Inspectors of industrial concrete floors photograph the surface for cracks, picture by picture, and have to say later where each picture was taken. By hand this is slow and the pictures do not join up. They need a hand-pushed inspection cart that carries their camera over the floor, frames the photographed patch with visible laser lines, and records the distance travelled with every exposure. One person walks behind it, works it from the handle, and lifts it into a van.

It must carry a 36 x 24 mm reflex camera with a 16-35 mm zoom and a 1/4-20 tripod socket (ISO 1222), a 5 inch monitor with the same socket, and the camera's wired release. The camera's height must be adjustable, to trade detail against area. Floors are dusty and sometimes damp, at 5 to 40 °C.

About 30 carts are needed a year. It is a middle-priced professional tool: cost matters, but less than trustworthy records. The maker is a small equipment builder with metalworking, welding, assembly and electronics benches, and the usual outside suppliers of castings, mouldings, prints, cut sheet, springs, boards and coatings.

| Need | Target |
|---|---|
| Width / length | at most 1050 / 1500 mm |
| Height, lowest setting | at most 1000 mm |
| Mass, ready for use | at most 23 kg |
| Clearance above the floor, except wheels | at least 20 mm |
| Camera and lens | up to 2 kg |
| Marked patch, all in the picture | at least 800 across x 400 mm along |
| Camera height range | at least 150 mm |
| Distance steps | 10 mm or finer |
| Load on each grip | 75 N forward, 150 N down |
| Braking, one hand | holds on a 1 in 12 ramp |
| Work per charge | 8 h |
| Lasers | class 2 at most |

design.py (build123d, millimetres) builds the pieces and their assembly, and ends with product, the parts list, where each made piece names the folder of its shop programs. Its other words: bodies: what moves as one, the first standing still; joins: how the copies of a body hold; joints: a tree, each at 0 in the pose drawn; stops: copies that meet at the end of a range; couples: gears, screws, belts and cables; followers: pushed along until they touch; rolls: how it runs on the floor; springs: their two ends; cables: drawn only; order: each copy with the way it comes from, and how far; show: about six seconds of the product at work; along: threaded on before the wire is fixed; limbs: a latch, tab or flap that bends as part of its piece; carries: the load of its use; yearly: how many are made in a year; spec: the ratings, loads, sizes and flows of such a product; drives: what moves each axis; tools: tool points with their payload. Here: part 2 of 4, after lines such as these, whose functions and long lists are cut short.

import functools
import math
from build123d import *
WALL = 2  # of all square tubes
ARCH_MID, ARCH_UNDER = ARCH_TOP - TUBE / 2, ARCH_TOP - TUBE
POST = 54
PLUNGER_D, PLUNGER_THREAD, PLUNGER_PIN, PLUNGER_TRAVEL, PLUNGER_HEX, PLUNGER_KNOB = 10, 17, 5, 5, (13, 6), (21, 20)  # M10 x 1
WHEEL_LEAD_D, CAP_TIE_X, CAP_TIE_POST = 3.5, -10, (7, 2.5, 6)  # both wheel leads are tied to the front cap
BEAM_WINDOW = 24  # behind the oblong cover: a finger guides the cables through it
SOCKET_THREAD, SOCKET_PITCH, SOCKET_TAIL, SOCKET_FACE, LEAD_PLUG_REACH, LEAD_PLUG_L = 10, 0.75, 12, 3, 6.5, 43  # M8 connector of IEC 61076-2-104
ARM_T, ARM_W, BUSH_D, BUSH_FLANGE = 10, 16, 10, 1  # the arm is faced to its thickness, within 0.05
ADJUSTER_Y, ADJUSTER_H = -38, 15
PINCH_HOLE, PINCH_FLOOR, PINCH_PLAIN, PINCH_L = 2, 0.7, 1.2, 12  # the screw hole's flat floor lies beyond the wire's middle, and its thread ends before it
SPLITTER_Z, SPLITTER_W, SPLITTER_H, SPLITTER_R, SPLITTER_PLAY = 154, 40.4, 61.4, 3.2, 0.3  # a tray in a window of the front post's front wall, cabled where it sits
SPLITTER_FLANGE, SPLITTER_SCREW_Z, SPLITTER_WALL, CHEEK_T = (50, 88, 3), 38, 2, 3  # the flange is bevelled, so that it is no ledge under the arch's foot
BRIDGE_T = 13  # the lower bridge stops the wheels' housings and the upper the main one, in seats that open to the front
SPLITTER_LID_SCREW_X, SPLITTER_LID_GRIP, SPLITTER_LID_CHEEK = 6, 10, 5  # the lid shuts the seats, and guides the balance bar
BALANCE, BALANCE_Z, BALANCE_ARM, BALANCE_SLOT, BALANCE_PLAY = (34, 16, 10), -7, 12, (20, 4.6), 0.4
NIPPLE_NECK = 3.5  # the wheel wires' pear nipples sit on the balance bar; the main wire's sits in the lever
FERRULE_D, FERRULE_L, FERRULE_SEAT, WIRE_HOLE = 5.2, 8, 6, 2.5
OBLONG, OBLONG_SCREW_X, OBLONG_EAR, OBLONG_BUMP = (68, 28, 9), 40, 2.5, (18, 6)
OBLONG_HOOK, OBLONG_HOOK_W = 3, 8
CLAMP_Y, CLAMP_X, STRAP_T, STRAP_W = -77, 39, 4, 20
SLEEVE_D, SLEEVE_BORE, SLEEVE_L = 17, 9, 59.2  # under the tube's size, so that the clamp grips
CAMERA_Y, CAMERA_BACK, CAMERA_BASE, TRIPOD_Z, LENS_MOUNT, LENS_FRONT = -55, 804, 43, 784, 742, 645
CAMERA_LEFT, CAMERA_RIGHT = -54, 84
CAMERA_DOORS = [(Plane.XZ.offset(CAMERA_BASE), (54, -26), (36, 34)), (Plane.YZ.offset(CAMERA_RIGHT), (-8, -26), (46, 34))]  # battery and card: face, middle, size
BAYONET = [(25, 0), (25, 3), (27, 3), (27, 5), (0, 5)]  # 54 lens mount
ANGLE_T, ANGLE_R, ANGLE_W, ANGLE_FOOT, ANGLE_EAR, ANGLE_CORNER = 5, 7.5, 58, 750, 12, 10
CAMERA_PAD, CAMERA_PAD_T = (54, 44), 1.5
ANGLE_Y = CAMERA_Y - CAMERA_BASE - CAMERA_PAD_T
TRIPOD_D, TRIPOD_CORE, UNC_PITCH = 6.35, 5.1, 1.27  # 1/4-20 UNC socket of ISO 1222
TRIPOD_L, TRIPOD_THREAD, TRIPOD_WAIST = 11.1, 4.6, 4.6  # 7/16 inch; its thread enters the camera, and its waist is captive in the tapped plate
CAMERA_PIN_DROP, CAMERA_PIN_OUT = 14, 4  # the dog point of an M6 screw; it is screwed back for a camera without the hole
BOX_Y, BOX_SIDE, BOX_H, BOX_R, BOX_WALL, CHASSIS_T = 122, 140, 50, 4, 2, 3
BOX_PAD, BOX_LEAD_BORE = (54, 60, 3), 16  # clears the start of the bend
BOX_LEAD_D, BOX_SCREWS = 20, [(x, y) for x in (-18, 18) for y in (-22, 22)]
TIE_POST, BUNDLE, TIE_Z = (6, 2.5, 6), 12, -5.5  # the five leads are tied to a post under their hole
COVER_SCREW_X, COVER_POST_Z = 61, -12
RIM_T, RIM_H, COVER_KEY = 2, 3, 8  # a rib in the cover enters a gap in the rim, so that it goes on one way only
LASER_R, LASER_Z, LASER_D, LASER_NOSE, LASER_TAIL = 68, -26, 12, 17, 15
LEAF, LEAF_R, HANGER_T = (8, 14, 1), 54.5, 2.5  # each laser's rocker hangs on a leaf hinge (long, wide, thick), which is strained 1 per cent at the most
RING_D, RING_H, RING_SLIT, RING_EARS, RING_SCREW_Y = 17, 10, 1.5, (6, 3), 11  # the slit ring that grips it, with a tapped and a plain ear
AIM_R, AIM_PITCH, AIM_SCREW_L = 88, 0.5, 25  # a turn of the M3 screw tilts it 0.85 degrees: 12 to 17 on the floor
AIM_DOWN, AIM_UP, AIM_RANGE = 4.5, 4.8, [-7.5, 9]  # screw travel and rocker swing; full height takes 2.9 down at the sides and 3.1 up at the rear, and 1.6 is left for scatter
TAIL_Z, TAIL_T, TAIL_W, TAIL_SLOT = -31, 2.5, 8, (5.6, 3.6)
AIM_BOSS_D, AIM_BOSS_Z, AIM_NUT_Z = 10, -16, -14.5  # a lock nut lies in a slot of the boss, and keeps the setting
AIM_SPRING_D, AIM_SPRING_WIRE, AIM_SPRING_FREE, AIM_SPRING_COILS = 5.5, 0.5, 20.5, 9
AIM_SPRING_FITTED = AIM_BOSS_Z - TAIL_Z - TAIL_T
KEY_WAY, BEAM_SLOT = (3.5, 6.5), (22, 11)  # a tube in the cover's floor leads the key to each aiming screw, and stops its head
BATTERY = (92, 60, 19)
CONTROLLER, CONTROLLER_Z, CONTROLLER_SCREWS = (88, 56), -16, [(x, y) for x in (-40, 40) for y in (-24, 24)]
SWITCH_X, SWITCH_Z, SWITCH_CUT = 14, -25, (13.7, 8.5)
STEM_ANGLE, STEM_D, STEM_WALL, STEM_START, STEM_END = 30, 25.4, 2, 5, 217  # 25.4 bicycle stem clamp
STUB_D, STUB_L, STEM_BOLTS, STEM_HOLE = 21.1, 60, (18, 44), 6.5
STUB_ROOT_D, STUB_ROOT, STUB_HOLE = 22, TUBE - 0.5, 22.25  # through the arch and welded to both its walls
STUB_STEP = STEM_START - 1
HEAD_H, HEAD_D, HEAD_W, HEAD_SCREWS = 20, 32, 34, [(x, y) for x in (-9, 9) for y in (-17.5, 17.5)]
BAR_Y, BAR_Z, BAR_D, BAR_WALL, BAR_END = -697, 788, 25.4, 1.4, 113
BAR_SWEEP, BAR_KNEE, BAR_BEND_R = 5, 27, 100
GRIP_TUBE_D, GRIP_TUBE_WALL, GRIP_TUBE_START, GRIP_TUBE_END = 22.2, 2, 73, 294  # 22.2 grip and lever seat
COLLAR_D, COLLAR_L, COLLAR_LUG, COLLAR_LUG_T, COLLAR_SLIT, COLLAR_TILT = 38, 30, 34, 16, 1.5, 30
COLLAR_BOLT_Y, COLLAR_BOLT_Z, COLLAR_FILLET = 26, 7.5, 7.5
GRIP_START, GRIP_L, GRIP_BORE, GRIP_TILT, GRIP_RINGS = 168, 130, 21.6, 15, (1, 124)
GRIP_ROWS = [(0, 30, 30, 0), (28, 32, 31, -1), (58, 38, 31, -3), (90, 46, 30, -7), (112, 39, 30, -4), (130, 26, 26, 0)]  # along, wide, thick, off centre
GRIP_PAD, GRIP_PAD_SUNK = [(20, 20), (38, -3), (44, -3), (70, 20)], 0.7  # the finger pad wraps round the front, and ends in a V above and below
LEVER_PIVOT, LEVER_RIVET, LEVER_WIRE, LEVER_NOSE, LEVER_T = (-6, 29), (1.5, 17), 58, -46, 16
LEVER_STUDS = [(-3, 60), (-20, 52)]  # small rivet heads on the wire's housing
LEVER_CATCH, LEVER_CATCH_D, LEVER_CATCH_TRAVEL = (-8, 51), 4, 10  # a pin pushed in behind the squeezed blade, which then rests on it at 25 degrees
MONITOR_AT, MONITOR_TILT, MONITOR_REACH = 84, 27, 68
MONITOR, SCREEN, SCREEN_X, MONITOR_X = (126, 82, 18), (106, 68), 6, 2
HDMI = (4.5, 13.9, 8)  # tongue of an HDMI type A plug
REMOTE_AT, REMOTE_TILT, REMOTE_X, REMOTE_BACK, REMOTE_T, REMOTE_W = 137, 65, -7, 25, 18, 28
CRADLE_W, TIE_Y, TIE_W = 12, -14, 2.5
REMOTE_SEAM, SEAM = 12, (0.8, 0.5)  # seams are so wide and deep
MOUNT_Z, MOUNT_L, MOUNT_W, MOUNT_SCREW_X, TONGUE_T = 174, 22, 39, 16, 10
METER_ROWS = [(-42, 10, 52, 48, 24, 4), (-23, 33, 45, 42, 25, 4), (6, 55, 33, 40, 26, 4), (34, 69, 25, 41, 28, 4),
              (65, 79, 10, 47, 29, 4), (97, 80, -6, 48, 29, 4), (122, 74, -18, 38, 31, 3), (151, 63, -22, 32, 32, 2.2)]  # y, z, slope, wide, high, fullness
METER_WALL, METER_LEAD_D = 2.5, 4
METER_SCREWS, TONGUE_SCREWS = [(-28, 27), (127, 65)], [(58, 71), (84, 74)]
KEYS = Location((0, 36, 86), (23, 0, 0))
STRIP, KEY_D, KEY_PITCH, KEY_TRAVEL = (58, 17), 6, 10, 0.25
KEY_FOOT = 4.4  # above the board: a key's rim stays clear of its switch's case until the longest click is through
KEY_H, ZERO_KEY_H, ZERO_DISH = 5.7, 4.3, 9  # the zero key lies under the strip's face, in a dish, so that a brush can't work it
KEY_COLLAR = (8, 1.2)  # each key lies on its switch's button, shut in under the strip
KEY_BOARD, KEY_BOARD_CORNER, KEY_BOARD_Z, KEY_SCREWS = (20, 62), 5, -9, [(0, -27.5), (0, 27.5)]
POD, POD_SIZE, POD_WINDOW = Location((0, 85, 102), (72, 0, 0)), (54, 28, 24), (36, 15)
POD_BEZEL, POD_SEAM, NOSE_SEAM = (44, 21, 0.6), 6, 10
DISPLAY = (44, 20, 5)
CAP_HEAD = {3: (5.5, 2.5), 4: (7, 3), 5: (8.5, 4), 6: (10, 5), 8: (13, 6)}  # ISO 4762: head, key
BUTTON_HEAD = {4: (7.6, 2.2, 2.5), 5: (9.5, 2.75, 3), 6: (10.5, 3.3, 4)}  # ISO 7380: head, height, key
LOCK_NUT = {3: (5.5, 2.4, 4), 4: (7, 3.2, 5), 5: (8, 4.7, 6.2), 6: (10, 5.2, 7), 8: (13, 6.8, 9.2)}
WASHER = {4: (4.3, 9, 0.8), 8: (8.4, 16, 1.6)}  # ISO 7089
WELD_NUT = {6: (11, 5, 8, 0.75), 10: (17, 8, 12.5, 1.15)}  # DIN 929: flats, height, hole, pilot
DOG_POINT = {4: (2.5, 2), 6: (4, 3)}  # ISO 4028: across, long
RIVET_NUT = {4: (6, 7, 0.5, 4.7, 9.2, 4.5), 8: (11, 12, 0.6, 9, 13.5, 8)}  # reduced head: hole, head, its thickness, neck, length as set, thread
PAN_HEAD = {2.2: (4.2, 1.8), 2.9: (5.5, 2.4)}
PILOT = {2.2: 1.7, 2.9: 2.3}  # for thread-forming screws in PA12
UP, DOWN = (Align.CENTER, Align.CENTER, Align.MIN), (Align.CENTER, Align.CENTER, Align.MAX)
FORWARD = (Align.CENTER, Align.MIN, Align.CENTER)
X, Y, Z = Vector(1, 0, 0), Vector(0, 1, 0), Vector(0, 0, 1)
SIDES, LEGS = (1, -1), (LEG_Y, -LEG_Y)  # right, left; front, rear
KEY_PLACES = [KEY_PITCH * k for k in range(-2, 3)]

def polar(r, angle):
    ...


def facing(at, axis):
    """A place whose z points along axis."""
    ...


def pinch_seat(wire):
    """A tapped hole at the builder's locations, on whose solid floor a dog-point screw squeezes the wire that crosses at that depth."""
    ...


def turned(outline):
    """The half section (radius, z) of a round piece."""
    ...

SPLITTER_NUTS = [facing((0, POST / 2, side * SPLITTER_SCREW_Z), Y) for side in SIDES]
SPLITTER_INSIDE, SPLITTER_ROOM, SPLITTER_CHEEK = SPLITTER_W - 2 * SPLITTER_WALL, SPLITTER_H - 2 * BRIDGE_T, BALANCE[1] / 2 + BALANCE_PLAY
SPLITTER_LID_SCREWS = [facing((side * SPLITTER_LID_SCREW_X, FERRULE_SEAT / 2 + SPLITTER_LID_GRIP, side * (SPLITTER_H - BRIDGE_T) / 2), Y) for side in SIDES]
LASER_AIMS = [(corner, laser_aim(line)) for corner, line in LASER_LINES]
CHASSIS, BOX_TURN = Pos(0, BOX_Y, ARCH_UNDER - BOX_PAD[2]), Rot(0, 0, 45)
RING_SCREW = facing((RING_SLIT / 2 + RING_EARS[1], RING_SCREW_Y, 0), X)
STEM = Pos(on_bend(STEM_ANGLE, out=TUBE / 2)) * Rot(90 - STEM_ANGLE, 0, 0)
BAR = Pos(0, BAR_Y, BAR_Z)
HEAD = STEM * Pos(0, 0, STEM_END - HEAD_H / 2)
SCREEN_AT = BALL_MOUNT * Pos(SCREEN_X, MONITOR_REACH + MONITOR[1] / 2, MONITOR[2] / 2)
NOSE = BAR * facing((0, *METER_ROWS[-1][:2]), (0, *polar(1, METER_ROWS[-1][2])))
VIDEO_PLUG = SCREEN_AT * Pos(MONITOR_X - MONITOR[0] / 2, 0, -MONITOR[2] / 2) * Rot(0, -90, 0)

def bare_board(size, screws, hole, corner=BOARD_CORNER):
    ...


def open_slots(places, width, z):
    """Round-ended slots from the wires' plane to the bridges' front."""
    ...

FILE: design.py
def make_splitter_frame():
    """The origin lies on the post's axis. It goes in empty: the housings come out of the window through the gap before the bridges,
    take their wires, and are drawn back and laid in their seats. A finger and the key reach all of it from the front."""
    (wide, high, thick), face, ends = SPLITTER_FLANGE, Plane.XZ.offset(-POST / 2), SPLITTER_H / 2
    with BuildPart() as frame:
        with BuildSketch(face):
            RectangleRounded(wide, high, 6)
        extrude(amount=-thick)
        chamfer(frame.edges().group_by(Axis.Y)[-1], 2)
        with BuildSketch(Plane.XZ.offset(-FERRULE_SEAT / 2)):  # bridges and rear cheek
            RectangleRounded(SPLITTER_W, SPLITTER_H, SPLITTER_R)
        extrude(amount=FERRULE_SEAT / 2 + SPLITTER_CHEEK + CHEEK_T)
        chamfer(frame.edges().group_by(Axis.Y)[0], 1)
        Box(SPLITTER_W, POST / 2, SPLITTER_H - 2 * SPLITTER_R, align=FORWARD)  # side walls
        for y, room in ((FERRULE_SEAT / 2, SPLITTER_H), (-SPLITTER_CHEEK, SPLITTER_ROOM)):
            with Locations((0, y, 0)):
                Box(SPLITTER_INSIDE, POST, room, align=FORWARD, mode=Mode.SUBTRACT)
        for seats, wires, way in (((-BALANCE_ARM, BALANCE_ARM), (-BALANCE_ARM, 0, BALANCE_ARM), 1), ((0,), (0,), -1)):  # the main wire's tail hangs in the lower bridge
            extrude(open_slots(seats, FERRULE_SEAT, -way * ends), way * FERRULE_L, mode=Mode.SUBTRACT)
            extrude(open_slots(wires, WIRE_HOLE, -way * ends), way * BRIDGE_T, mode=Mode.SUBTRACT)
        with Locations(*SPLITTER_NUTS):
            Hole(4.5 / 2, 2 * thick)
        with Locations(*SPLITTER_LID_SCREWS):
            Hole(PILOT[2.9] / 2, SPLITTER_LID_GRIP + 11)
    return frame.part


def make_splitter_lid():
    """It lies flush in the frame's flange, either way up."""
    wide, seat, room = SPLITTER_INSIDE - 2 * SPLITTER_PLAY, FERRULE_SEAT / 2, SPLITTER_ROOM
    face, hollow = POST / 2 + SPLITTER_FLANGE[2], SPLITTER_CHEEK + SPLITTER_LID_CHEEK
    with BuildPart() as lid:
        with Locations((0, seat, 0)):
            Box(wide, face - seat, SPLITTER_H - 2 * SPLITTER_PLAY, align=FORWARD)
        chamfer(lid.edges().group_by(Axis.Y)[0], 0.8)
        for start, end in ((seat, SPLITTER_CHEEK), (hollow, face - SPLITTER_WALL)):
            with Locations((0, start, 0)):
                Box(wide, end - start, room, align=FORWARD, mode=Mode.SUBTRACT)
        with BuildSketch(Plane.XZ):  # guides the bar by its pinch screw
            SlotCenterToCenter(*BALANCE_SLOT, rotation=90)
        extrude(amount=-hollow, mode=Mode.SUBTRACT)
        with Locations(*SPLITTER_LID_SCREWS):
            Hole(3.2 / 2, SPLITTER_LID_GRIP)
            Cylinder(6.2 / 2, face, align=UP, mode=Mode.SUBTRACT)
    return lid.part


def make_balance_bar():
    """It hangs by its middle on the main wire, and rocks until both wheels get the same pull."""
    with BuildPart() as bar:
        Box(*BALANCE)
        Hole(PINCH_HOLE / 2)
        with GridLocations(2 * BALANCE_ARM, 0, 2, 1):
            Hole(NIPPLE_NECK / 2)
        with Locations(facing((0, BALANCE[1] / 2, 0), Y)):
            pinch_seat(BALANCE[1] / 2)
    return bar.part


def make_oblong_cover():
    (long, wide, high), neck = OBLONG, 0.8 - BEAM_WINDOW / 2
    with BuildPart() as cover:
        with BuildSketch() as outline:
            RectangleRounded(long, wide, 9)
            with Locations((0, wide / 2)):
                Ellipse(OBLONG_BUMP[0] / 2, OBLONG_BUMP[1] / 2)
            fillet(outline.vertices().filter_by(lambda v: abs(v.X) < OBLONG_BUMP[0] and v.Y > 0), 3)
        extrude(amount=high)
        fillet(cover.edges().group_by(Axis.Z)[-1], 2.5)
        with Locations((0, 0, high - 2.5)):
            Box(long - 16, wide - 5, high, align=DOWN, mode=Mode.SUBTRACT)
        with BuildSketch():
            with Locations((OBLONG_SCREW_X - 4, 0)):
                SlotCenterToCenter(8, 11)
        extrude(amount=OBLONG_EAR)
        with Locations((OBLONG_SCREW_X, 0)):
            Hole(4.5 / 2)
        with BuildSketch(Plane.XZ):  # hooks behind the window's left edge
            Polygon((neck + 2.5, high - 1), (neck, high - 1), (neck, -WALL), (neck - OBLONG_HOOK / 2, -WALL), (neck - OBLONG_HOOK, -WALL - 0.5), (neck - OBLONG_HOOK, -WALL - 2),
                    (neck + 2.5, -WALL - 2), align=None)
        extrude(amount=OBLONG_HOOK_W / 2, both=True)
    return cover.part


def make_barrel_adjuster():
    with BuildPart() as adjuster:
        revolve(turned([(1.1, -10), (3, -10), (3, 0), (5, 0), (5, 3), (3, 3), (3, 5), (4.5, 5), (4.5, ADJUSTER_H), (FERRULE_D / 2, ADJUSTER_H), (FERRULE_D / 2, 7), (1.1, 7)]))
    return adjuster.part


def make_lever_body():
    with BuildPart() as body:
        with BuildSketch() as side:
            Polygon((6, 10), (6, 52), (2, 67), (-22, 67), (LEVER_NOSE, 64), (LEVER_NOSE, 52), (-24, 44), (-20, 24), (-9, 21), (-9, 10), align=None)
            fillet(side.vertices().filter_by(lambda v: v.Y > 30), 2)
        extrude(amount=LEVER_T / 2, both=True)
        with Locations(*LEVER_STUDS):
            Cylinder(3.5 / 2, LEVER_T + 1.6)
        with BuildSketch(Plane.YZ.offset(-9)) as band:  # the clamp and its ear
            Circle(16)
            Polygon((0, -4), (-24, -4), (-24, 24), (-14, 24), (0, 14), align=None)
        extrude(amount=20)
        with Locations(facing((LEVER_NOSE, LEVER_WIRE, 0), (1, 0, 0))):
            Hole(6 / 2, 14)
            Hole(1.1, 35)
        with Locations(facing((0, 0, 0), (1, 0, 0))):
            Hole(GRIP_TUBE_D / 2, 20)
        with Locations((0, -20, 10)):
            Box(30, 24, 1.5, mode=Mode.SUBTRACT)
        with Locations((1, -19.5, 0)):
            Hole(5 / 2, 30)
        with Locations((-15, 19, 0)):  # the blade's slot; its wall is the stop at rest
            Box(40, 60, 8.2, align=(Align.MIN, Align.MIN, Align.CENTER), mode=Mode.SUBTRACT)
        for place, d in ((LEVER_PIVOT, 5), (LEVER_RIVET, 3), (LEVER_CATCH, LEVER_CATCH_D + 0.1)):
            with Locations(place):
                Hole(d / 2)
    return body.part


def make_lever_rivet(d):
    half, head = LEVER_T / 2, d / 2 + 1.5
    with BuildPart() as rivet:
        revolve(turned([(0, 0), (d / 2, 0), (d / 2, half), (head, half), (head, half + 1), (head - 1, half + 2), (0, half + 2)]))
        mirror(about=Plane.XY)
    return rivet.part


def make_lever_catch():
    """The origin lies under its button. At rest the pin ends in the near cheek, clear of the blade; pushed in, it reaches the far one."""
    with BuildPart() as catch:
        Cylinder(5, 4, align=UP)
        chamfer(catch.edges().sort_by(Axis.Z)[-1], 0.8)
        Cylinder(LEVER_CATCH_D / 2, LEVER_CATCH_TRAVEL + 3.9, align=DOWN)
    return catch.part


def make_lever_blade():
    with BuildPart() as blade:
        with BuildSketch() as side:
            Polygon((-15, 44), (-12, 22), (1, 22), (3, 50), (22, 48), (38, 51), (66, 72), (88, 94), (83, 99), (61, 78), (35, 59), (22, 57), (0, 66), (-15, 64), align=None)
            fillet(side.vertices().filter_by(lambda v: 10 < v.X < 70), 18)
            fillet(side.vertices().filter_by(lambda v: v.X < 10), 4)
            with Locations(LEVER_PIVOT):
                Circle(2.55, mode=Mode.SUBTRACT)
        extrude(amount=4, both=True)
        with Locations((86, 97)):
            Sphere(6.5)
    return blade.part


# ======== Camera
def make_clamp_strap():
    with BuildPart() as strap:
        with BuildSketch():
            SlotCenterToCenter(2 * CLAMP_X, STRAP_W)
            with GridLocations(2 * CLAMP_X, 0, 2, 1):
                Circle(SLEEVE_BORE / 2, mode=Mode.SUBTRACT)
        extrude(amount=STRAP_T)
    return strap.part


def make_clamp_sleeve():
    with BuildPart() as sleeve:
        Cylinder(SLEEVE_D / 2, SLEEVE_L, align=UP)
        chamfer(sleeve.edges().filter_by(GeomType.CIRCLE), 0.5)
        Hole(SLEEVE_BORE / 2)
    return sleeve.part


ANGLE_BEND = ANGLE_Y - CLAMP_Y + ANGLE_R  # where the bend leaves the top, from the clamp bolts


def make_camera_plate():
    """The origin lies between the clamp bolts, on the face that meets the arch."""
    back = Plane.XZ.offset(CLAMP_Y - ANGLE_Y)
    with BuildPart() as plate:
        with BuildSketch():
            SlotCenterToCenter(2 * CLAMP_X, 2 * ANGLE_EAR)
            Rectangle(ANGLE_W, -ANGLE_BEND, align=(Align.CENTER, Align.MAX))
            with GridLocations(2 * CLAMP_X, 0, 2, 1):
                Circle(SLEEVE_BORE / 2, mode=Mode.SUBTRACT)
        extrude(amount=-ANGLE_T)
        with BuildSketch(Plane.XZ.offset(-ANGLE_BEND)):
            Rectangle(ANGLE_W, ANGLE_T, align=(Align.CENTER, Align.MAX))
        revolve(axis=Axis((0, ANGLE_BEND, -ANGLE_T - ANGLE_R), (1, 0, 0)), revolution_arc=90)
        with BuildSketch(back) as leg:
            with Locations((0, -ANGLE_T - ANGLE_R)):
                Rectangle(ANGLE_W, ARCH_UNDER - ANGLE_FOOT - ANGLE_T - ANGLE_R, align=(Align.CENTER, Align.MAX))
            fillet(leg.vertices().group_by(Axis.Y)[0], ANGLE_CORNER)
            for d, z in ((TRIPOD_D, TRIPOD_Z), (6, TRIPOD_Z - CAMERA_PIN_DROP)):
                with Locations((0, z - ARCH_UNDER)):
                    Circle(d / 2, mode=Mode.SUBTRACT)
        extrude(amount=ANGLE_T)
    return plate.part


def make_camera_pad():
    with BuildPart() as pad:
        with BuildSketch():
            with Locations((0, -CAMERA_PIN_DROP / 2)):
                RectangleRounded(*CAMERA_PAD, 6)
            Circle(8 / 2, mode=Mode.SUBTRACT)
            with Locations((0, -CAMERA_PIN_DROP)):
                Circle(7 / 2, mode=Mode.SUBTRACT)
        extrude(amount=CAMERA_PAD_T)
    return pad.part


def make_camera():
    """The origin lies on the lens axis, in the back of the body."""
    with BuildPart() as body:
        with BuildSketch() as back:
            Polygon((CAMERA_LEFT, -CAMERA_BASE), (CAMERA_RIGHT, -CAMERA_BASE), (CAMERA_RIGHT, 42), (30, 50), (-30, 50), (CAMERA_LEFT, 42), align=None)
            fillet(back.vertices(), 10)
        extrude(amount=-52)
        fillet(body.edges().group_by(Axis.Z)[0] + body.edges().group_by(Axis.Z)[-1], 7)
        with BuildPart(Plane.XZ.offset(CAMERA_BASE - 1)) as grip:
            with BuildSketch(Plane.XZ.offset(CAMERA_BASE - 1)):
                with Locations((64, -52)):
                    RectangleRounded(38, 48, 16)
            extrude(amount=-82)
            fillet(grip.edges().group_by(Axis.Y)[-1], 10)
        with BuildSketch(Plane.XZ.offset(-44)):  # prism housing
            with Locations((0, -34)):
                RectangleRounded(64, 64, 10)
        with BuildSketch(Plane.XZ.offset(-72)):
            with Locations((0, -26)):
                RectangleRounded(30, 42, 8)
        loft()
        with Locations((0, 0, -50)):
            Cylinder(38, CAMERA_BACK - LENS_MOUNT - 50, align=DOWN)
        revolve(Pos(0, 0, LENS_MOUNT - CAMERA_BACK) * turned([(0, 0), *BAYONET]), mode=Mode.SUBTRACT)
        with Locations(facing((-40, 44, -24), (0, 1, 0))):  # mode dial
            Cylinder(11, 10, align=UP)
        with Locations(facing((62, 38, -62), (0, 1, 0))):  # shutter button
            Cylinder(5, 4, align=UP)
        for face, at, size in CAMERA_DOORS:
            with BuildSketch(face):
                with Locations(at):
                    RectangleRounded(*size, 5)
                    RectangleRounded(size[0] - 2 * SEAM[0], size[1] - 2 * SEAM[0], 5 - SEAM[0], mode=Mode.SUBTRACT)
            extrude(amount=-SEAM[1], mode=Mode.SUBTRACT)
        with BuildSketch(Plane.XY.offset(-24)):  # strap lugs
            with Locations((CAMERA_RIGHT, 26), (CAMERA_LEFT, 26)):
                RectangleRounded(10, 14, 3)
                Rectangle(6, 10, mode=Mode.SUBTRACT)
        extrude(amount=-3)
        with Locations((-8, -6, 0)):  # rear screen
            Box(72, 50, 1, mode=Mode.SUBTRACT)
        for d, z in ((TRIPOD_D, TRIPOD_Z), (DOG_POINT[6][0] + 0.2, TRIPOD_Z - CAMERA_PIN_DROP)):
            with Locations(facing((0, -CAMERA_BASE, z - CAMERA_BACK), (0, -1, 0))):
                Hole(d / 2, 6.5)
    return body.part


def make_lens():
    length = LENS_MOUNT - LENS_FRONT
    with BuildPart() as lens:
        revolve(turned([*BAYONET[::-1], (33, 0), (35, -4), (35, -14), (36, -14), (36, -30), (35, -30), (35, -35), (37, -35), (37, -41), (36, -41), (36, -44), (38, -44), (38, -64),
                        (41.5, -70), (41.5, -80), (40.5, -80), (40.5, -83), (41.5, -83), (41.5, 2 - length), (40, -length), (37, -length), (35, 6 - length), (0, 3 - length)]))
        for radius, top, foot in ((38, -45, -63), (41.5, -71, -79)):  # ribs of the zoom and the focus ring
            with Locations((0, 0, foot)):
                with PolarLocations(radius, 40):
                    Box(1.2, 2.4, top - foot, align=UP, mode=Mode.SUBTRACT)
    return lens.part


def make_thumb_screw(thread, length, head, high):
    with BuildPart() as screw:
        Cylinder(head / 2, high, align=UP)
        chamfer(screw.edges().sort_by(Axis.Z)[-1], 0.8)
        with PolarLocations(head / 2, 18):
            Cylinder(head / 30, high, align=UP, mode=Mode.SUBTRACT)
        Cylinder(thread / 2, length, align=DOWN)
    return screw.part


def make_tripod_screw():
    with BuildPart() as screw:
        add(make_thumb_screw(TRIPOD_WAIST, TRIPOD_L, 20, 6))
        with Locations((0, 0, -TRIPOD_L)):
            Cylinder(TRIPOD_D / 2, TRIPOD_THREAD, align=UP)
    return screw.part


def make_wing_nut():
    with BuildPart() as nut:
        for side in SIDES:
            with BuildSketch(Plane.XZ):
                with Locations((side * 13.5, 14)):
                    Circle(6)
                with Locations((side * 5, 5)):
                    Circle(3.6)
                make_hull()
            extrude(amount=1.4, both=True)
        Cone(8, 6.5, 10.4, align=UP)
        Hole(8 / 2)
    return nut.part


# ======== Laser box
def rocker(aim):
    """A laser's slit ring on its leaf hinge, with a tail for the aiming screw; x runs out to the box's corner."""
    (long, wide, _), (far, near) = LEAF, RING_EARS
    laser = Pos(LASER_R, 0, LASER_Z) * Rot(0, -aim, 0)
    with BuildPart() as arm:
        with Locations((LEAF_R - long / 2, 0, -CHASSIS_T)):
            Box(HANGER_T, wide, 1.5 - LASER_Z - CHASSIS_T, align=(Align.MAX, Align.CENTER, Align.MAX))
        with Locations((LEAF_R, 0, LASER_Z)):
            Box(*LEAF)
            with Locations((long / 2, 0, 0)):
                Box(6, wide, 5, align=(Align.MIN, Align.CENTER, Align.CENTER))
        fillet(arm.edges().filter_by(Axis.Y).filter_by(lambda e: (e.center() - Vector(LEAF_R, 0, LASER_Z)).length < long / 2 + 0.1), 0.5)
        with BuildSketch(Plane.XY.offset(TAIL_Z)):
            SlotCenterPoint(((LASER_R + AIM_R) / 2 + 4, 0), (AIM_R, 0), TAIL_W)
            with Locations((AIM_R, 0)):
                SlotOverall(*TAIL_SLOT, mode=Mode.SUBTRACT)
        extrude(amount=TAIL_T)
        with Locations((LASER_R + 9, 0, TAIL_Z)):
            Box(10, TAIL_W, RING_H, align=UP)
        with Locations(laser):
            Cylinder(RING_D / 2, RING_H)
            with Locations(((near - far) / 2, RING_SCREW_Y - 1, 0)):
                Box(far + RING_SLIT + near, 10, RING_H)
            Hole(LASER_D / 2, LASER_TAIL)
            Box(RING_SLIT, RING_D, 2 * RING_H, align=(Align.CENTER, Align.MIN, Align.CENTER), mode=Mode.SUBTRACT)
        with Locations(laser * RING_SCREW):
            Hole(3.2 / 2, near + 0.5)
            Hole(PILOT[2.9] / 2, near + RING_SLIT + far + 1)
    return arm.part


def make_laser_chassis():
    inside, under, nut_slot = BOX_SIDE - 2 * BOX_WALL - 0.6, Plane(BOX_TURN).offset(-CHASSIS_T), LOCK_NUT[3][0] + 0.3
    with BuildPart() as chassis:
        with BuildSketch(under):
            RectangleRounded(BOX_SIDE, BOX_SIDE, BOX_R)
        extrude(amount=CHASSIS_T)
        with BuildSketch(under):  # the rim that locates the cover
            RectangleRounded(inside, inside, 2)
            Rectangle(inside - 2 * RIM_T, inside - 2 * RIM_T, mode=Mode.SUBTRACT)
            with Locations((0, -inside / 2)):
                Rectangle(COVER_KEY + 1, 3 * RIM_T, mode=Mode.SUBTRACT)
        extrude(amount=-RIM_H)
        for places, d, foot in ((CONTROLLER_SCREWS, 7, CONTROLLER_Z), ([(side * COVER_SCREW_X, 0) for side in SIDES], 8, COVER_POST_Z)):
            with Locations(*[BOX_TURN * Pos(x, y, foot) for x, y in places]):
                Cylinder(d / 2, -foot - 1, align=UP)
                Hole(PILOT[2.9] / 2, 9)
        with Locations((0, 0, AIM_BOSS_Z)):
            with PolarLocations(AIM_R, len(LASER_AIMS)):
                Cylinder(AIM_BOSS_D / 2, -AIM_BOSS_Z - 1, align=UP)
                Hole(3.4 / 2, TAIL_Z + AIM_SCREW_L + AIM_UP - AIM_BOSS_Z)
        with BuildSketch(Plane.XY.offset(AIM_NUT_Z)):
            with PolarLocations(AIM_R, len(LASER_AIMS)):
                RegularPolygon(nut_slot / 2, 6, major_radius=False)
                Rectangle(AIM_BOSS_D, nut_slot, align=(Align.MIN, Align.CENTER))
        extrude(amount=LOCK_NUT[3][2] + 0.3, mode=Mode.SUBTRACT)
        for corner, aim in LASER_AIMS:
            add(rocker(aim), rotation=(0, 0, corner))
        Cylinder(BOX_LEAD_D / 2 - 0.3, BOX_PAD[2] + WALL + 1, align=UP)  # locates the box, and guards the leads from the tube's edge
        Box(*BOX_PAD, align=UP)
        Hole(BOX_LEAD_BORE / 2)
        with Locations(*BOX_SCREWS):
            Hole(4.5 / 2, 4)
        with Locations(BOX_TURN * Pos(0, (BOX_LEAD_BORE + TIE_POST[1]) / 2, -CHASSIS_T)):
            Box(*TIE_POST, align=DOWN)
    return chassis.part


def make_aiming_spring():
    return make_ring(AIM_SPRING_D, AIM_SPRING_D - 2 * AIM_SPRING_WIRE, AIM_SPRING_FITTED)


BOX_FLOOR = BOX_WALL - BOX_H


def make_laser_cover():
    inside = BOX_SIDE - 2 * BOX_WALL
    with BuildPart() as cover:
        with BuildSketch(Plane.XY.offset(-CHASSIS_T)):
            RectangleRounded(BOX_SIDE, BOX_SIDE, BOX_R)
        extrude(amount=CHASSIS_T - BOX_H)
        fillet(cover.edges().group_by(Axis.Z)[0], 1.5)
        with BuildSketch():
            RectangleRounded(inside, inside, BOX_R - BOX_WALL)
        extrude(amount=BOX_FLOOR, mode=Mode.SUBTRACT)
        with BuildSketch(Plane.XY.offset(BOX_FLOOR)):  # battery cradle
            Rectangle(BATTERY[0] + 4.6, 36)
            Rectangle(44, BATTERY[1] + 4.6)
            Rectangle(BATTERY[0] + 0.6, BATTERY[1] + 0.6, mode=Mode.SUBTRACT)
            Rectangle(14, inside, mode=Mode.SUBTRACT)
        extrude(amount=8)
        with GridLocations(2 * COVER_SCREW_X, 0, 2, 1):
            with Locations((0, 0, -BOX_H)):
                Cylinder(5.5, BOX_H + COVER_POST_Z, align=UP)
                Hole(7.5 / 2, BOX_H + COVER_POST_Z - 2.5)
                Hole(3.4 / 2, BOX_H)
        with BuildSketch(Plane.XY.offset(-BOX_H)):  # beam windows and strap slots
            for corner, aim in LASER_AIMS:
                with Locations(BOX_TURN.inverse() * Rot(0, 0, corner) * Pos(LASER_R + (BOX_H + LASER_Z - BOX_WALL / 2) * math.tan(math.radians(aim)), 0)):
                    SlotOverall(*BEAM_SLOT, rotation=90)
            with GridLocations(0, BATTERY[1] + 2, 1, 2):
                Rectangle(13, 3)
        extrude(amount=BOX_WALL, mode=Mode.SUBTRACT)
        with Locations(*[(side * SWITCH_X, BOX_SIDE / 2, SWITCH_Z) for side in SIDES]):
            Box(SWITCH_CUT[0], 3 * BOX_WALL, SWITCH_CUT[1], mode=Mode.SUBTRACT)
        with Locations(BOX_TURN * Pos(0, 0, -BOX_H)):
            with PolarLocations(AIM_R, len(LASER_AIMS)):
                Cylinder(KEY_WAY[1] / 2, BOX_H + TAIL_Z - 3 - AIM_DOWN, align=UP)
                Hole(KEY_WAY[0] / 2, BOX_H + TAIL_Z)
        with Locations((0, -inside / 2, -CHASSIS_T)):
            Box(COVER_KEY, RIM_T, 4 * RIM_H, align=(Align.CENTER, Align.MIN, Align.MAX))
    return cover.part


def make_line_laser():
    r = LASER_D / 2 - 0.025
    with BuildPart() as laser:
        revolve(turned([(0, LASER_TAIL), (r - 0.5, LASER_TAIL), (r, LASER_TAIL - 0.5), (r, 7 - LASER_NOSE), (4.5, 7 - LASER_NOSE), (4.5, 5 - LASER_NOSE), (r, 5 - LASER_NOSE),
                        (r, -LASER_NOSE), (2.5, -LASER_NOSE), (2.5, 2 - LASER_NOSE), (0, 2 - LASER_NOSE)]))
    return laser.part


def make_controller_board():
    return bare_board(CONTROLLER, CONTROLLER_SCREWS, 3.2)


def make_block(size, corner):
    with BuildPart() as block:
        Box(*size, align=UP)
        fillet(block.edges(), corner)
    return block.part


def make_band(size, width, thick):
    """A strap drawn tight round a section of that size."""
    with BuildPart() as band:
        with BuildSketch():
            RectangleRounded(size[0] + 2 * thick, size[1] + 2 * thick, thick)
            Rectangle(*size, mode=Mode.SUBTRACT)
        extrude(amount=width / 2, both=True)
    return band.part


def make_rocker_switch():
    with BuildPart() as switch:
        Box(15, 10.5, 1.5, align=UP)
        Box(13.2, 8.2, 10.5, align=DOWN)
        with BuildSketch(Plane.XZ):
            Polygon((-5.4, 1), (5.4, 1), (5.4, 4), (0, 2), (-5.4, 2), align=None)
            for side in SIDES:  # snap wedges
                Polygon((side * 6.5, -BOX_WALL), (side * 7.3, -BOX_WALL - 0.1), (side * 6.5, -7), align=None)
        extrude(amount=3, both=True)
        with Locations((0, 0, -10.5), (5, 0, -10.5)):
            Box(0.8, 2.8, 6, align=DOWN)
    return switch.part


def make_lead_socket():
    with BuildPart() as socket:
        revolve(turned([(0, -SOCKET_TAIL - 3), (2.5, -SOCKET_TAIL - 3), (2.5, -SOCKET_TAIL), (SOCKET_THREAD / 2, -SOCKET_TAIL), (SOCKET_THREAD / 2, 0), (6.5, 0), (6.5, SOCKET_FACE),
                        (4, SOCKET_FACE), (4, -4), (2.7, -4), (2.7, SOCKET_FACE - 0.5), (0, SOCKET_FACE - 0.5)]))
    return socket.part


def make_lead_plug():
    reach, end = LEAD_PLUG_REACH, LEAD_PLUG_L
    with BuildPart() as plug:
        revolve(turned([(0, reach + 0.5), (2.8, reach + 0.5), (2.8, 0), (4, 0), (4, reach), (5, reach), (5, 11), (6.25, 11), (6.25, end - 10), (5.45, end - 10), (5.45, end),
                        (WHEEL_LEAD_D / 2, end), (WHEEL_LEAD_D / 2, end - 12), (0, end - 12)]))
    return plug.part


def make_plug(d, length):
    with BuildPart() as plug:
        revolve(turned([(0, 0), (2, 0), (d / 2, -length / 3), (d / 2, -length), (d / 2 - 2, -length), (d / 2 - 2, -length / 1.5), (0, -length / 1.5)]))
    return plug.part


# ======== Handlebar
def make_stem_stub():
    with BuildPart() as stub:
        Cylinder(STUB_D / 2, STUB_L, align=UP)
        chamfer(stub.edges().sort_by(Axis.Z)[-1], 1)
        with Locations((0, 0, -STUB_ROOT)):
            Cylinder(STUB_ROOT_D / 2, STUB_ROOT + STUB_STEP, align=UP)
        with Locations(*[facing((0, 0, z), (1, 0, 0)) for z in STEM_BOLTS]):
            Hole(STEM_HOLE / 2)
    return stub.part


def make_stem():
    with BuildPart() as stem:
        with BuildSketch(Plane.XY.offset(STEM_START)):
            Circle(STEM_D / 2)
            Circle(STEM_D / 2 - STEM_WALL, mode=Mode.SUBTRACT)
        extrude(amount=STEM_END - STEM_START)
        with Locations(*[facing((0, 0, z), (1, 0, 0)) for z in STEM_BOLTS]):
            Hole(STEM_HOLE / 2)
    return stem.part


def make_stem_head():
    """The origin lies on the handlebar's axis."""
    sleeve = BAR.inverse() * HEAD
    with BuildPart() as head:
        with BuildSketch(Plane.YZ):
            Polygon((-22, 0.5), (22, 0.5), (24, 10), (39, 16), (29, 33), (2, 19), (-10, 16), (-22, 7), align=None)
        extrude(amount=HEAD_W / 2 - 3, both=True)
        with Locations(sleeve):
            Cylinder(HEAD_D / 2, HEAD_H)
            with Locations((-21, 0, 0)):
                Box(16, 14, HEAD_H - 4)
                Box(24, 1.5, HEAD_H, mode=Mode.SUBTRACT)
            Hole(STEM_D / 2, 30)
            with Locations(facing((-23, 0, 0), (0, 1, 0))):
                Hole(5 / 2, 8)
        with Locations(facing((0, 0, 0), (1, 0, 0))):
            Hole(BAR_D / 2, HEAD_W)
        with Locations(*HEAD_SCREWS):
            Hole(5 / 2, 9)
    return head.part


def make_stem_face_plate():
    with BuildPart() as plate:
        with BuildSketch(Plane.YZ):
            Circle(17)
            Rectangle(44, 16)
            Circle(BAR_D / 2, mode=Mode.SUBTRACT)
            with Locations((0, -0.5)):
                Rectangle(50, 20, align=(Align.CENTER, Align.MIN), mode=Mode.SUBTRACT)
        extrude(amount=HEAD_W / 2 - 3, both=True)
        with Locations(*[facing((x, y, -8), (0, 0, -1)) for x, y in HEAD_SCREWS]):
            Hole(5.5 / 2, 9)
            Cylinder(9 / 2, 9, align=UP, mode=Mode.SUBTRACT)
    return plate.part


def make_handlebar():
    reach, back = polar(BAR_END - BAR_KNEE, BAR_SWEEP)
    start = (-BAR_KNEE - reach, -back)
    with BuildPart() as bar:
        with BuildLine() as path:
            FilletPolyline(start, (-BAR_KNEE, 0), (BAR_KNEE, 0), (BAR_KNEE + reach, -back), radius=BAR_BEND_R)
        with BuildSketch(Plane(origin=start, z_dir=polar(1, BAR_SWEEP))):
            Circle(BAR_D / 2)
            Circle(BAR_D / 2 - BAR_WALL, mode=Mode.SUBTRACT)
        sweep(path=path.line)
    return bar.part


LOCK_HOLE = 5.5


def make_grip_tube():
    """The origin lies where the tube leaves the handlebar."""
    with BuildPart() as tube:
        with BuildSketch(Plane.XY.offset(GRIP_TUBE_START - BAR_END)):
            Circle(GRIP_TUBE_D / 2)
            Circle(GRIP_TUBE_D / 2 - GRIP_TUBE_WALL, mode=Mode.SUBTRACT)
        extrude(amount=GRIP_TUBE_END - GRIP_TUBE_START)
        with Locations(facing((0, 0, COLLAR_BOLT_Z), (1, 0, 0))):
            Hole(LOCK_HOLE / 2)
    return tube.part


def collar_outline():
    with BuildSketch() as outline:
        Circle(COLLAR_D / 2)
        Rectangle(COLLAR_LUG_T, COLLAR_LUG, align=(Align.CENTER, Align.MIN))
        fillet(outline.vertices().group_by(Axis.Y)[-2], COLLAR_FILLET)
        fillet(outline.vertices().group_by(Axis.Y)[-1], 3)
    return outline.sketch


def make_bar_collar():
    with BuildPart() as collar:
        extrude(collar_outline(), COLLAR_L / 2, both=True)
        Hole(GRIP_TUBE_D / 2)
        Cylinder(BAR_D / 2, COLLAR_L, align=DOWN, mode=Mode.SUBTRACT)
        Box(COLLAR_SLIT, COLLAR_LUG + 1, COLLAR_L, align=(Align.CENTER, Align.MIN, Align.CENTER), mode=Mode.SUBTRACT)
        with Locations(*[facing((0, COLLAR_BOLT_Y, z), (1, 0, 0)) for z in (-COLLAR_BOLT_Z, COLLAR_BOLT_Z)]):
            Hole(5.5 / 2)
        with Locations(facing((0, 0, COLLAR_BOLT_Z), (1, 0, 0))):  # tapped both sides, so that one collar serves left and right
            Hole(5 / 2)
    return collar.part


def grip_body(inset=0):
    with BuildPart() as body:
        for along, wide, thick, off in GRIP_ROWS:
            with BuildSketch(Plane.YZ.offset(along)):
                with Locations((off, 0)):
                    Ellipse(wide / 2 + 0.01 - inset, thick / 2 - inset)
        loft()
    return body.part

def make_grip():
    with BuildPart() as grip:
        add(grip_body())
        with BuildPart(mode=Mode.SUBTRACT):
            with BuildSketch():
                Polygon(*GRIP_PAD, align=None)
            extrude(amount=20, both=True)
            add(grip_body(GRIP_PAD_SUNK), mode=Mode.SUBTRACT)
        with BuildSketch(*[Plane.YZ.offset(along) for along in GRIP_RINGS]):
            Circle(25)
            Circle(12.5, mode=Mode.SUBTRACT)
        extrude(amount=4, mode=Mode.SUBTRACT)
        with Locations(facing((0, 0, 0), (1, 0, 0))):
            Hole(GRIP_BORE / 2, GRIP_TUBE_END - GRIP_START)
    return grip.part


def bar_clamp(d, width):
    """A slit ring along x, with ears toward -z for an M4 screw along y."""
    with BuildPart() as clamp:
        with BuildSketch(Plane.YZ):
            Circle(d / 2 + 4)
            with Locations((0, -d / 2 - 5)):
                RectangleRounded(13, 16, 2)
            Circle(d / 2, mode=Mode.SUBTRACT)
            Rectangle(1.5, d + 10, align=(Align.CENTER, Align.MAX), mode=Mode.SUBTRACT)
        extrude(amount=width / 2, both=True)
    return clamp.part


def make_ball_mount():
    with BuildPart() as mount:
        add(bar_clamp(BAR_D, 14))
        with BuildSketch():
            Polygon((0, 14), (6, 14), (6, 26), (10, 28), (10, 46), (4, 50), (4, 60), (11, 60), (11, MONITOR_REACH), (TRIPOD_D / 2, MONITOR_REACH),
                    (TRIPOD_D / 2, MONITOR_REACH + 4.5), (0, MONITOR_REACH + 4.5), align=None)
        revolve(axis=Axis.Y)
        with Locations(facing((9, 43, 0), (1, 0, 0))):  # the ball's lock knob
            Cylinder(2.5, 5, align=UP)
            with Locations((0, 0, 5)):
                Cylinder(6, 8, align=UP)
        with Locations(facing((0, 0, -BAR_D / 2 - 8.5), (0, 1, 0))):
            Hole(4 / 2, 8)
    return mount.part


def make_monitor():
    """The origin lies in the middle of the screen."""
    with BuildPart() as monitor:
        with BuildSketch():
            with Locations((MONITOR_X, 0)):
                RectangleRounded(*MONITOR[:2], 8)
        extrude(amount=-MONITOR[2])
        fillet(monitor.edges().group_by(Axis.Z)[0] + monitor.edges().group_by(Axis.Z)[-1], 2.5)
        with Locations((34, -8, -MONITOR[2] - 32)):  # clip-on battery
            add(make_block((44, 56, 35), 3))
        Box(*SCREEN, 1, align=DOWN, mode=Mode.SUBTRACT)
        with Locations(facing((-SCREEN_X, -MONITOR[1] / 2, -MONITOR[2] / 2), (0, -1, 0))):
            Hole(TRIPOD_D / 2, 6.5)
        with Locations(facing((MONITOR_X + MONITOR[0] / 2, 0, -MONITOR[2] / 2), (1, 0, 0))):
            Hole(TRIPOD_D / 2, 6.5)
        with Locations(SCREEN_AT.inverse() * VIDEO_PLUG):
            Box(*HDMI, align=DOWN, mode=Mode.SUBTRACT)
        with Locations((-48, MONITOR[1] / 2, -6), (40, -MONITOR[1] / 2, -9)):  # power key, card slot
            Box(12, 4, 5)
    return monitor.part


def make_video_plug():
    with BuildPart() as plug:
        add(make_block((9, 18, 16), 2))
        Box(HDMI[0] + 0.04, *HDMI[1:], align=DOWN)
    return plug.part


def make_remote():
    with BuildPart() as remote:
        with BuildSketch() as face:
            Polygon((REMOTE_W / 2, 42), (-REMOTE_W / 2, 42), (-REMOTE_W / 2, -22), (-10, -56), (10, -56), (REMOTE_W / 2, -22), align=None)
            fillet(face.vertices(), 6)
        extrude(amount=REMOTE_T)
        fillet(remote.edges().group_by(Axis.Z)[-1], 3)
        with BuildSketch(Plane.XY.offset(REMOTE_SEAM)):
            add(face.sketch)
            offset(amount=-SEAM[1], mode=Mode.SUBTRACT)
        extrude(amount=SEAM[0], mode=Mode.SUBTRACT)
        with Locations(facing((0, -55, REMOTE_T / 2), (0, -1, 0))):
            Cone(5, 2.5, 13, align=UP)
        with Locations((0, 18, REMOTE_T)):
            Cylinder(6, 2, align=DOWN, mode=Mode.SUBTRACT)
    return remote.part


def make_remote_cradle():
    with BuildPart() as cradle:
        add(bar_clamp(GRIP_TUBE_D, CRADLE_W))
        with Locations((0, -3, GRIP_TUBE_D / 2 + 1.5)):
            Box(CRADLE_W, 10, 10, align=UP)
        with Locations((REMOTE_X, -10, REMOTE_BACK)):
            Box(REMOTE_W, 24, 4, align=DOWN)
        with Locations(facing((0, 0, -GRIP_TUBE_D / 2 - 8.5), (0, 1, 0))):
            Hole(4.5 / 2, 8)
        with Locations(*[facing((side * CRADLE_W / 2, 0, 0), side * X) for side in SIDES]):
            CounterSinkHole(GRIP_TUBE_D / 2, GRIP_TUBE_D / 2 + 0.6, CRADLE_W / 2, 90)
    return cradle.part


# ======== Meter
def full_oval(wide, high, fullness):
    """An oval that is an ellipse at fullness 2, and nearly a rectangle at 6."""
    rays = [polar(1, 15 * k) for k in range(13)]
    points = [(x * wide / 2 * r, y * high / 2 * r) for x, y in rays for r in [(abs(x) ** fullness + abs(y) ** fullness) ** (-1 / fullness)]]
    with BuildSketch() as oval:
        with BuildLine():
            Spline(*points, tangents=((0, 1), (0, -1)))
            mirror(about=Plane.XZ)
        make_face()
    return oval.sketch


@functools.cache
def meter_body(inset=0):
    """The curved body of the meter, or the room that lies inset inside it."""
    sections = []
    for k, (y, z, slope, wide, high, fullness) in enumerate(METER_ROWS):
        closed = {0: inset, len(METER_ROWS) - 1: -inset}.get(k, 0)
        across = Plane(origin=(0, y, z), x_dir=(1, 0, 0), z_dir=(0, *polar(1, slope))).offset(closed)
        sections.append(across * full_oval(wide - 2 * inset, high - 2 * inset, fullness))
    with BuildPart() as body:
        loft(sections)
    return body.part


def tongue_outline(play=0):
    with BuildSketch(Plane.YZ) as outline:
        with Locations(*TONGUE_SCREWS, *[(y, z - 14) for y, z in TONGUE_SCREWS]):
            Circle(4.5 + play)
        make_hull()
    return outline.sketch


def pod():
    """The display's housing, with the seam of its bezel."""
    wide, high, deep = POD_SIZE[0], POD_SIZE[1] + 6, POD_SIZE[2]
    with BuildPart() as housing:
        add(make_block((wide, high, deep), 3))
        with BuildSketch(Plane.XY.offset(deep - POD_SEAM)):
            Rectangle(wide, high)
            RectangleRounded(wide - 2 * SEAM[1], high - 2 * SEAM[1], 3 - SEAM[1], mode=Mode.SUBTRACT)
        extrude(amount=SEAM[0], mode=Mode.SUBTRACT)
    return housing.part


@functools.cache
def meter_case():
    """Both shells as one."""
    with BuildPart() as case:
        add(meter_body())
        with BuildPart(mode=Mode.SUBTRACT):  # seam round the nose
            with Locations(BAR.inverse() * NOSE * Pos(0, 0, -NOSE_SEAM)):
                Cylinder(METER_ROWS[-1][3], SEAM[0])
            add(meter_body(SEAM[1]), mode=Mode.SUBTRACT)
        with Locations(POD * Pos(0, -3, -POD_SIZE[2])):
            add(pod())
        with BuildSketch(Plane(KEYS).offset(-1.5)):
            SlotOverall(STRIP[0] + 10, STRIP[1] + 10, rotation=90)
        extrude(amount=-9, taper=-8)
        with BuildPart(mode=Mode.SUBTRACT):  # the room inside, less the bosses and the strip's seat
            add(meter_body(METER_WALL))
            with Locations(POD * Pos(0, -5, -METER_WALL)):
                Box(DISPLAY[0] - 4, POD_SIZE[1] + 5, POD_SIZE[2] - 2 * METER_WALL, align=DOWN)
            with BuildSketch(Plane.YZ):
                with Locations(*METER_SCREWS, *TONGUE_SCREWS):
                    Circle(4.8)
            extrude(amount=30, both=True, mode=Mode.SUBTRACT)
            with Locations(KEYS * Pos(0, 0, -8)):
                Box(50, STRIP[0] + 10, 8, align=UP, mode=Mode.SUBTRACT)
        for grow, top, foot in ((0.4, 1, -5), (5.4, -3.9, -6.1)):
            with BuildSketch(Plane(KEYS).offset(top)):
                SlotOverall(STRIP[0] + grow, STRIP[1] + grow, rotation=90)
            extrude(amount=foot - top, mode=Mode.SUBTRACT)
        with BuildSketch(Plane(KEYS).offset(-6)):
            RectangleRounded(KEY_BOARD[0] - 3, KEY_BOARD[1] - 2, 2)
        extrude(amount=-3, mode=Mode.SUBTRACT)
        with BuildSketch(Plane(KEYS).offset(-7.5)):
            RectangleRounded(KEY_BOARD[0] + 1, KEY_BOARD[1] + 1, KEY_BOARD_CORNER)
        extrude(amount=-6, mode=Mode.SUBTRACT)
        with Locations(POD):
            Box(*POD_WINDOW, 3 * METER_WALL, mode=Mode.SUBTRACT)
            Box(*POD_BEZEL, align=DOWN, mode=Mode.SUBTRACT)
            with Locations((0, 0, -METER_WALL)):
                Box(DISPLAY[0] + 0.4, DISPLAY[1] + 0.4, DISPLAY[2] + 0.2, align=DOWN, mode=Mode.SUBTRACT)
        extrude(tongue_outline(0.4), TONGUE_T / 2, both=True, mode=Mode.SUBTRACT)
        with Locations(BAR.inverse() * NOSE):
            Hole(METER_LEAD_D / 2 + 0.2, 2 * METER_WALL)
    return case.part


METER_SCREW_X, SPIGOT_D, SPIGOT_SEATS = -8, 5.6, (6, 6.6)  # the near seat locates, the far one has room


def make_right_meter_shell():
    with BuildPart() as shell:
        add(meter_case())
        split(bisect_by=Plane.YZ, keep=Keep.TOP)
        with Locations(*[facing((0, y, z), (-1, 0, 0)) for y, z in METER_SCREWS]):
            Cylinder(SPIGOT_D / 2, 2, align=UP)
        with Locations(*[facing((0, y, z), (1, 0, 0)) for y, z in METER_SCREWS + TONGUE_SCREWS]):
            Hole(PILOT[2.9] / 2, 12)
    return shell.part


def make_left_meter_shell():
    with BuildPart() as shell:
        add(meter_case())
        split(bisect_by=Plane.YZ, keep=Keep.BOTTOM)
        for (y, z), d in zip(METER_SCREWS, SPIGOT_SEATS):
            with Locations(facing((0, y, z), (1, 0, 0))):
                Hole(d / 2, 2.3)
        with Locations(*[facing((METER_SCREW_X, y, z), (-1, 0, 0)) for y, z in METER_SCREWS + TONGUE_SCREWS]):
            Hole(3.2 / 2, 10)
            Cylinder(6.2 / 2, 30, align=UP, mode=Mode.SUBTRACT)
    return shell.part


def make_key_strip():
    with BuildPart() as strip:
        for grow, top, thick in ((0, 0, 4), (5, -4, 2)):
            with BuildSketch(Plane.XY.offset(top)):
                SlotOverall(STRIP[0] + grow, STRIP[1] + grow, rotation=90)
            extrude(amount=-thick)
        fillet(strip.edges().group_by(Axis.Z)[-1], 1)
        with Locations((0, 0, KEY_BOARD_Z + KEY_FOOT + KEY_COLLAR[1] + 0.4)):
            Box(10, 5 * KEY_PITCH - 1, 4, align=DOWN, mode=Mode.SUBTRACT)
        with Locations(*[(*at, KEY_BOARD_Z) for at in KEY_SCREWS]):
            Cylinder(2.4, 3.5, align=UP)
            Hole(PILOT[2.2] / 2, 6)
        with Locations(*[(0, y) for y in KEY_PLACES]):
            Hole(KEY_D / 2 + 0.3)
        with Locations((0, KEY_PLACES[0])):
            CounterSinkHole(KEY_D / 2 + 0.3, ZERO_DISH / 2, 2, 100)
    return strip.part


def key_cap(high):
    with BuildPart() as key:
        Cylinder(KEY_D / 2, high, align=UP)
        fillet(key.edges().sort_by(Axis.Z)[-1], 1)
        Cylinder(KEY_COLLAR[0] / 2, KEY_COLLAR[1], align=UP)
        Hole(4 / 2, 5 - KEY_FOOT)
    return key.part


def make_key():
    return key_cap(KEY_H)


def make_zero_key():
    return key_cap(ZERO_KEY_H)


def make_tact_switch():
    with BuildPart() as switch:
        Box(6, 6, 3.5, align=UP)
        with Locations((0, 0, 3.5)):
            Hole(3.6 / 2, 1.25)
        with GridLocations(0, 4.5, 1, 2):
            Box(9, 0.7, 0.3, align=UP)
    return switch.part


def make_key_board():
    return bare_board(KEY_BOARD, KEY_SCREWS, 2.2, KEY_BOARD_CORNER)


MOUNT_SCREWS = [STEM * facing((side * MOUNT_SCREW_X, -4, MOUNT_Z + MOUNT_L / 2), (0, -1, 0)) for side in SIDES]


def make_meter_mount():
    """The origin lies on the handlebar's axis, like the meter's."""
    stem = BAR.inverse() * STEM * Pos(0, 0, MOUNT_Z)
    with BuildPart() as mount:
        for up, wide, long in ((0.6, MOUNT_W, MOUNT_L), (17, MOUNT_W - 2, MOUNT_L), (27, 33, MOUNT_L + 14), (66, 24, MOUNT_L + 14)):
            with BuildSketch(Plane(stem * Pos(0, up, long / 2) * Rot(-90, 0, 0))):
                RectangleRounded(wide, long, 3)
        loft(ruled=True)
        with BuildSketch(Plane.YZ):  # the meter's underside and all above it
            with BuildLine():
                under = Spline(*[Vector(y, z) + Vector(polar(high / 2 + 0.5, slope - 90)) for y, z, slope, _, high, _ in METER_ROWS])
                Polyline(under @ 1, (160, 130), (-40, 130), under @ 0)
            make_face()
        extrude(amount=MOUNT_W, both=True, mode=Mode.SUBTRACT)
        extrude(tongue_outline(), TONGUE_T / 2, both=True)
        with Locations(*[facing((0, y, z), (1, 0, 0)) for y, z in TONGUE_SCREWS]):
            Hole(3.2 / 2, TONGUE_T)
        with Locations(stem):
            Hole(STEM_D / 2, 60)
        with Locations(*[BAR.inverse() * place for place in MOUNT_SCREWS]):
            Hole(PILOT[2.9] / 2, 14.5)
    return mount.part


def make_mount_cap():
    with BuildPart() as cap:
        with BuildSketch():
            Circle(STEM_D / 2 + 3.5)
            RectangleRounded(MOUNT_W, 8, 1)
            Circle(STEM_D / 2, mode=Mode.SUBTRACT)
            with Locations((0, -0.6)):
                Rectangle(50, 20, align=(Align.CENTER, Align.MIN), mode=Mode.SUBTRACT)
        extrude(amount=MOUNT_L)
        with Locations(*[facing((side * MOUNT_SCREW_X, -4, MOUNT_L / 2), (0, -1, 0)) for side in SIDES]):
            Hole(3.2 / 2, 5)
            Cylinder(6.2 / 2, 12, align=UP, mode=Mode.SUBTRACT)
    return cap.part


# ======== Standard parts
def make_ring(outside, bore, height):
    with BuildPart() as ring:
        Cylinder(outside / 2, height, align=UP)
        Hole(bore / 2)
    return ring.part


def make_washer(thread):
    bore, outside, thick = WASHER[thread]
    return make_ring(outside, bore, thick)


def make_pin(d, length, edge=0.4):
    with BuildPart() as pin:
        Cylinder(d / 2, length, align=UP)
        chamfer(pin.edges().filter_by(GeomType.CIRCLE), edge)
    return pin.part


def socket_screw(outline, key, top, deep):
    with BuildPart() as screw:
        revolve(turned(outline))
        with BuildSketch(Plane.XY.offset(top)):
            RegularPolygon(key / 2, 6, major_radius=False)
        extrude(amount=-deep, mode=Mode.SUBTRACT)
    return screw.part


def shank(thread, length):
    return [(0, -length), (thread / 2 - 0.5, -length), (thread / 2, 0.5 - length), (thread / 2, 0)]


def make_cap_screw(thread, length):
    head, key = CAP_HEAD[thread]
    return socket_screw([*shank(thread, length), (head / 2, 0), (head / 2, 0.9 * thread), (0.45 * head, thread), (0, thread)], key, thread, 0.55 * thread)


def make_button_screw(thread, length):
    head, high, key = BUTTON_HEAD[thread]
    dome = [(head / 2, 0), (head / 2, 0.15 * high), (0.45 * head, 0.4 * high), (0.2 * head, high), (0, high)]
    return socket_screw([*shank(thread, length), *dome], key, high, 0.6 * high)


def make_dog_screw(thread, length):
    d, long = DOG_POINT[thread]
    return socket_screw([(0, -length), (d / 2, -length), (d / 2, long - length), (thread / 2, long - length + 0.5), (thread / 2, 0), (0, 0)], thread / 2, 0, 0.6 * thread)


def make_shoulder_screw(d, length, thread, reach, head, high):
    return socket_screw([*shank(thread, reach), (d / 2, 0), (d / 2, length), (head / 2, length), (head / 2, length + high), (0, length + high)], d / 2, length + high, 0.6 * high)


def make_tapping_screw(d, length):
    head, high = PAN_HEAD[d]
    with BuildPart() as screw:
        revolve(turned([(0, -length), (0.1 * d, -length), (d / 2, 0.8 * d - length), (d / 2, 0), (head / 2, 0), (head / 2, 0.58 * high), (head / 3, high), (0, high)]))
        with Locations((0, 0, high), Location((0, 0, high), (0, 0, 90))):
            Box(head / 2, d / 5, high, mode=Mode.SUBTRACT)
    return screw.part


def make_lock_nut(thread):
    flats, hexagon, high = LOCK_NUT[thread]
    with BuildPart() as nut:
        with BuildSketch():
            RegularPolygon(flats / 2, 6, major_radius=False)
        extrude(amount=hexagon)
        with Locations((0, 0, hexagon)):
            Cone(0.47 * flats, 0.4 * flats, high - hexagon, align=UP)
        Hole(thread / 2)
    return nut.part


def make_rivet_nut(thread):
    """As set, with its head flush in the wall."""
    hole, head, sunk, neck, long, threaded = RIVET_NUT[thread]
    body, collar = hole / 2, 1.35 * hole / 2
    with BuildPart() as nut:
        revolve(turned([(neck / 2, 0), (head / 2, 0), (head / 2, -sunk), (body, -sunk), (body, -WALL), (collar, -WALL), (collar, neck - hole - WALL), (body, neck - hole - WALL),
                        (body, -long), (thread / 2, -long), (thread / 2, threaded - long), (neck / 2, threaded - long)]))
    return nut.part


def make_hexagon(thread, flats, high):
    with BuildPart() as nut:
        with BuildSketch():
            RegularPolygon(flats / 2, 6, major_radius=False)
        extrude(amount=high)
        Hole(thread / 2)
    return nut.part


def make_weld_nut(thread):
    flats, high, hole, pilot = WELD_NUT[thread]
    with BuildPart() as nut:
        add(make_hexagon(thread, flats, high))
        Cylinder(hole / 2 - 0.05, pilot, align=DOWN)
        Hole(thread / 2)
    return nut.part


def make_plunger_body():
    with BuildPart() as body:
        Cylinder(PLUNGER_D / 2, PLUNGER_THREAD, align=DOWN)
        chamfer(body.edges().group_by(Axis.Z)[0], 0.6)
        add(make_hexagon(PLUNGER_PIN, *PLUNGER_HEX))
        Hole(PLUNGER_PIN / 2 + 0.03)
    return body.part


def make_plunger_pin():
    """With its knob, and standing out as its spring holds it."""
    low, r, high = PLUNGER_HEX[1] + 0.3, PLUNGER_KNOB[0] / 2, PLUNGER_KNOB[1]
    with BuildPart() as pin:
        with Locations((0, 0, low)):
            Cylinder(PLUNGER_PIN / 2, PLUNGER_THREAD + PLUNGER_TRAVEL + low, align=DOWN)
        chamfer(pin.edges().group_by(Axis.Z)[0], 0.4)
        with BuildSketch(Plane.XZ):
            with BuildLine():
                neck = Spline((0.62 * r, low), (0.94 * r, low + 0.55 * high), tangents=((-0.1, 1), (1, 0.9)))
                rim = ThreePointArc(neck @ 1, (r, low + 0.65 * high), (0.93 * r, low + 0.76 * high))
                crown = Spline(rim @ 1, (0, low + high), tangents=((-0.6, 0.5), (-1, 0)))
                Polyline(crown @ 1, (0, low), neck @ 0)
            make_face()
        revolve(axis=Axis.Z)
    return pin.part


def make_tube_plug():
    bore, deep = STEM_D / 2 - STEM_WALL, 13
    with BuildPart() as plug:
        Cylinder(25 / 2, 4, align=UP)
        fillet(plug.edges().sort_by(Axis.Z)[-1], 1.6)
        Cylinder(bore - 1.2, deep, align=DOWN)
        with Locations(*[(0, 0, -2.8 * k) for k in range(1, 5)]):
            Cylinder(bore, 0.9, align=UP)
        Cylinder(bore - 2.8, deep, align=DOWN, mode=Mode.SUBTRACT)
    return plug.part


def make_flanged_bush():
    with BuildPart() as bush:
        revolve(turned([(4.02, 0), (7.5, 0), (7.5, BUSH_FLANGE), (BUSH_D / 2, BUSH_FLANGE), (BUSH_D / 2, 10), (4.02, 10)]))
    return bush.part


def make_e_clip():
    with BuildPart() as clip:
        with BuildSketch():
            Circle(11 / 2)
            Circle(5 / 2, mode=Mode.SUBTRACT)
            Rectangle(6, 4.1, align=(Align.MIN, Align.CENTER), mode=Mode.SUBTRACT)
        extrude(amount=0.7)
    return clip.part


# ======== Names, order of assembly and cable ways
def xyz(point):
    return [round(value, 3) for value in (point.position if isinstance(point, Location) else Vector(point))]


def spot(place, *point):
    return (place * Pos(*point)).position


def aim(place, way=Z):
    """One of a place's own directions, in the product's frame."""
    return spot(place, *way) - place.position


def named(name, *numbers):
    return [f"{name}-{number}" for number in numbers or (1,)]


def every(**counts):
    """All copies of these pieces."""
    return [copy for name, count in counts.items() for copy in named(name.replace("_", " "), *range(1, count + 1))]


def half(side, **counts):
    """The copies at one side, of pieces that have so many at each."""
    return [f"{name.replace('_', ' ')}-{SIDES.index(side) * count + k + 1}" for name, count in counts.items() for k in range(count)]


def put(copies, way=None, travel=20):
    copies = [copies] if isinstance(copies, str) else copies
    return {"put": copies} if way is None else {"put": copies, "from": xyz(way), "travel": travel}


def group(name, *steps):
    return {"group": name, "steps": list(steps)}


def made(folder, material, finish):
    return {"folder": folder, "material": material, "finish": finish}


def bought(name, material, finish, grams, **more):
    return {"bought": name, "material": material, "finish": finish, "grams": grams, **more}


def thread(d, pitch, start, end, male=False):
    return {"male": male, "d": d, "pitch": pitch, "from": xyz(start), "to": xyz(end)}


def bore_thread(d, pitch, place, depth):
    return thread(d, pitch, place, spot(place, 0, 0, -depth))


def rivet_nut(d, pitch, grams):
    long, threaded = RIVET_NUT[d][4:]
    return bought(f"blind rivet nut M{d}, reduced head, sheet 0.5-3, steel", "zinc steel", "zinc steel", grams, set=True, threads=[thread(d, pitch, (0, 0, threaded - long), (0, 0, -long))])


def dog_screw(d, pitch, length, grams):
    return bought(f"set screw M{d} x {length} with dog point and locking patch, ISO 4028, 45H", "alloy steel", "zinc steel", grams,
                  threads=[thread(d, pitch, (0, 0, 0), (0, 0, DOG_POINT[d][1] + 0.5 - length), True)])
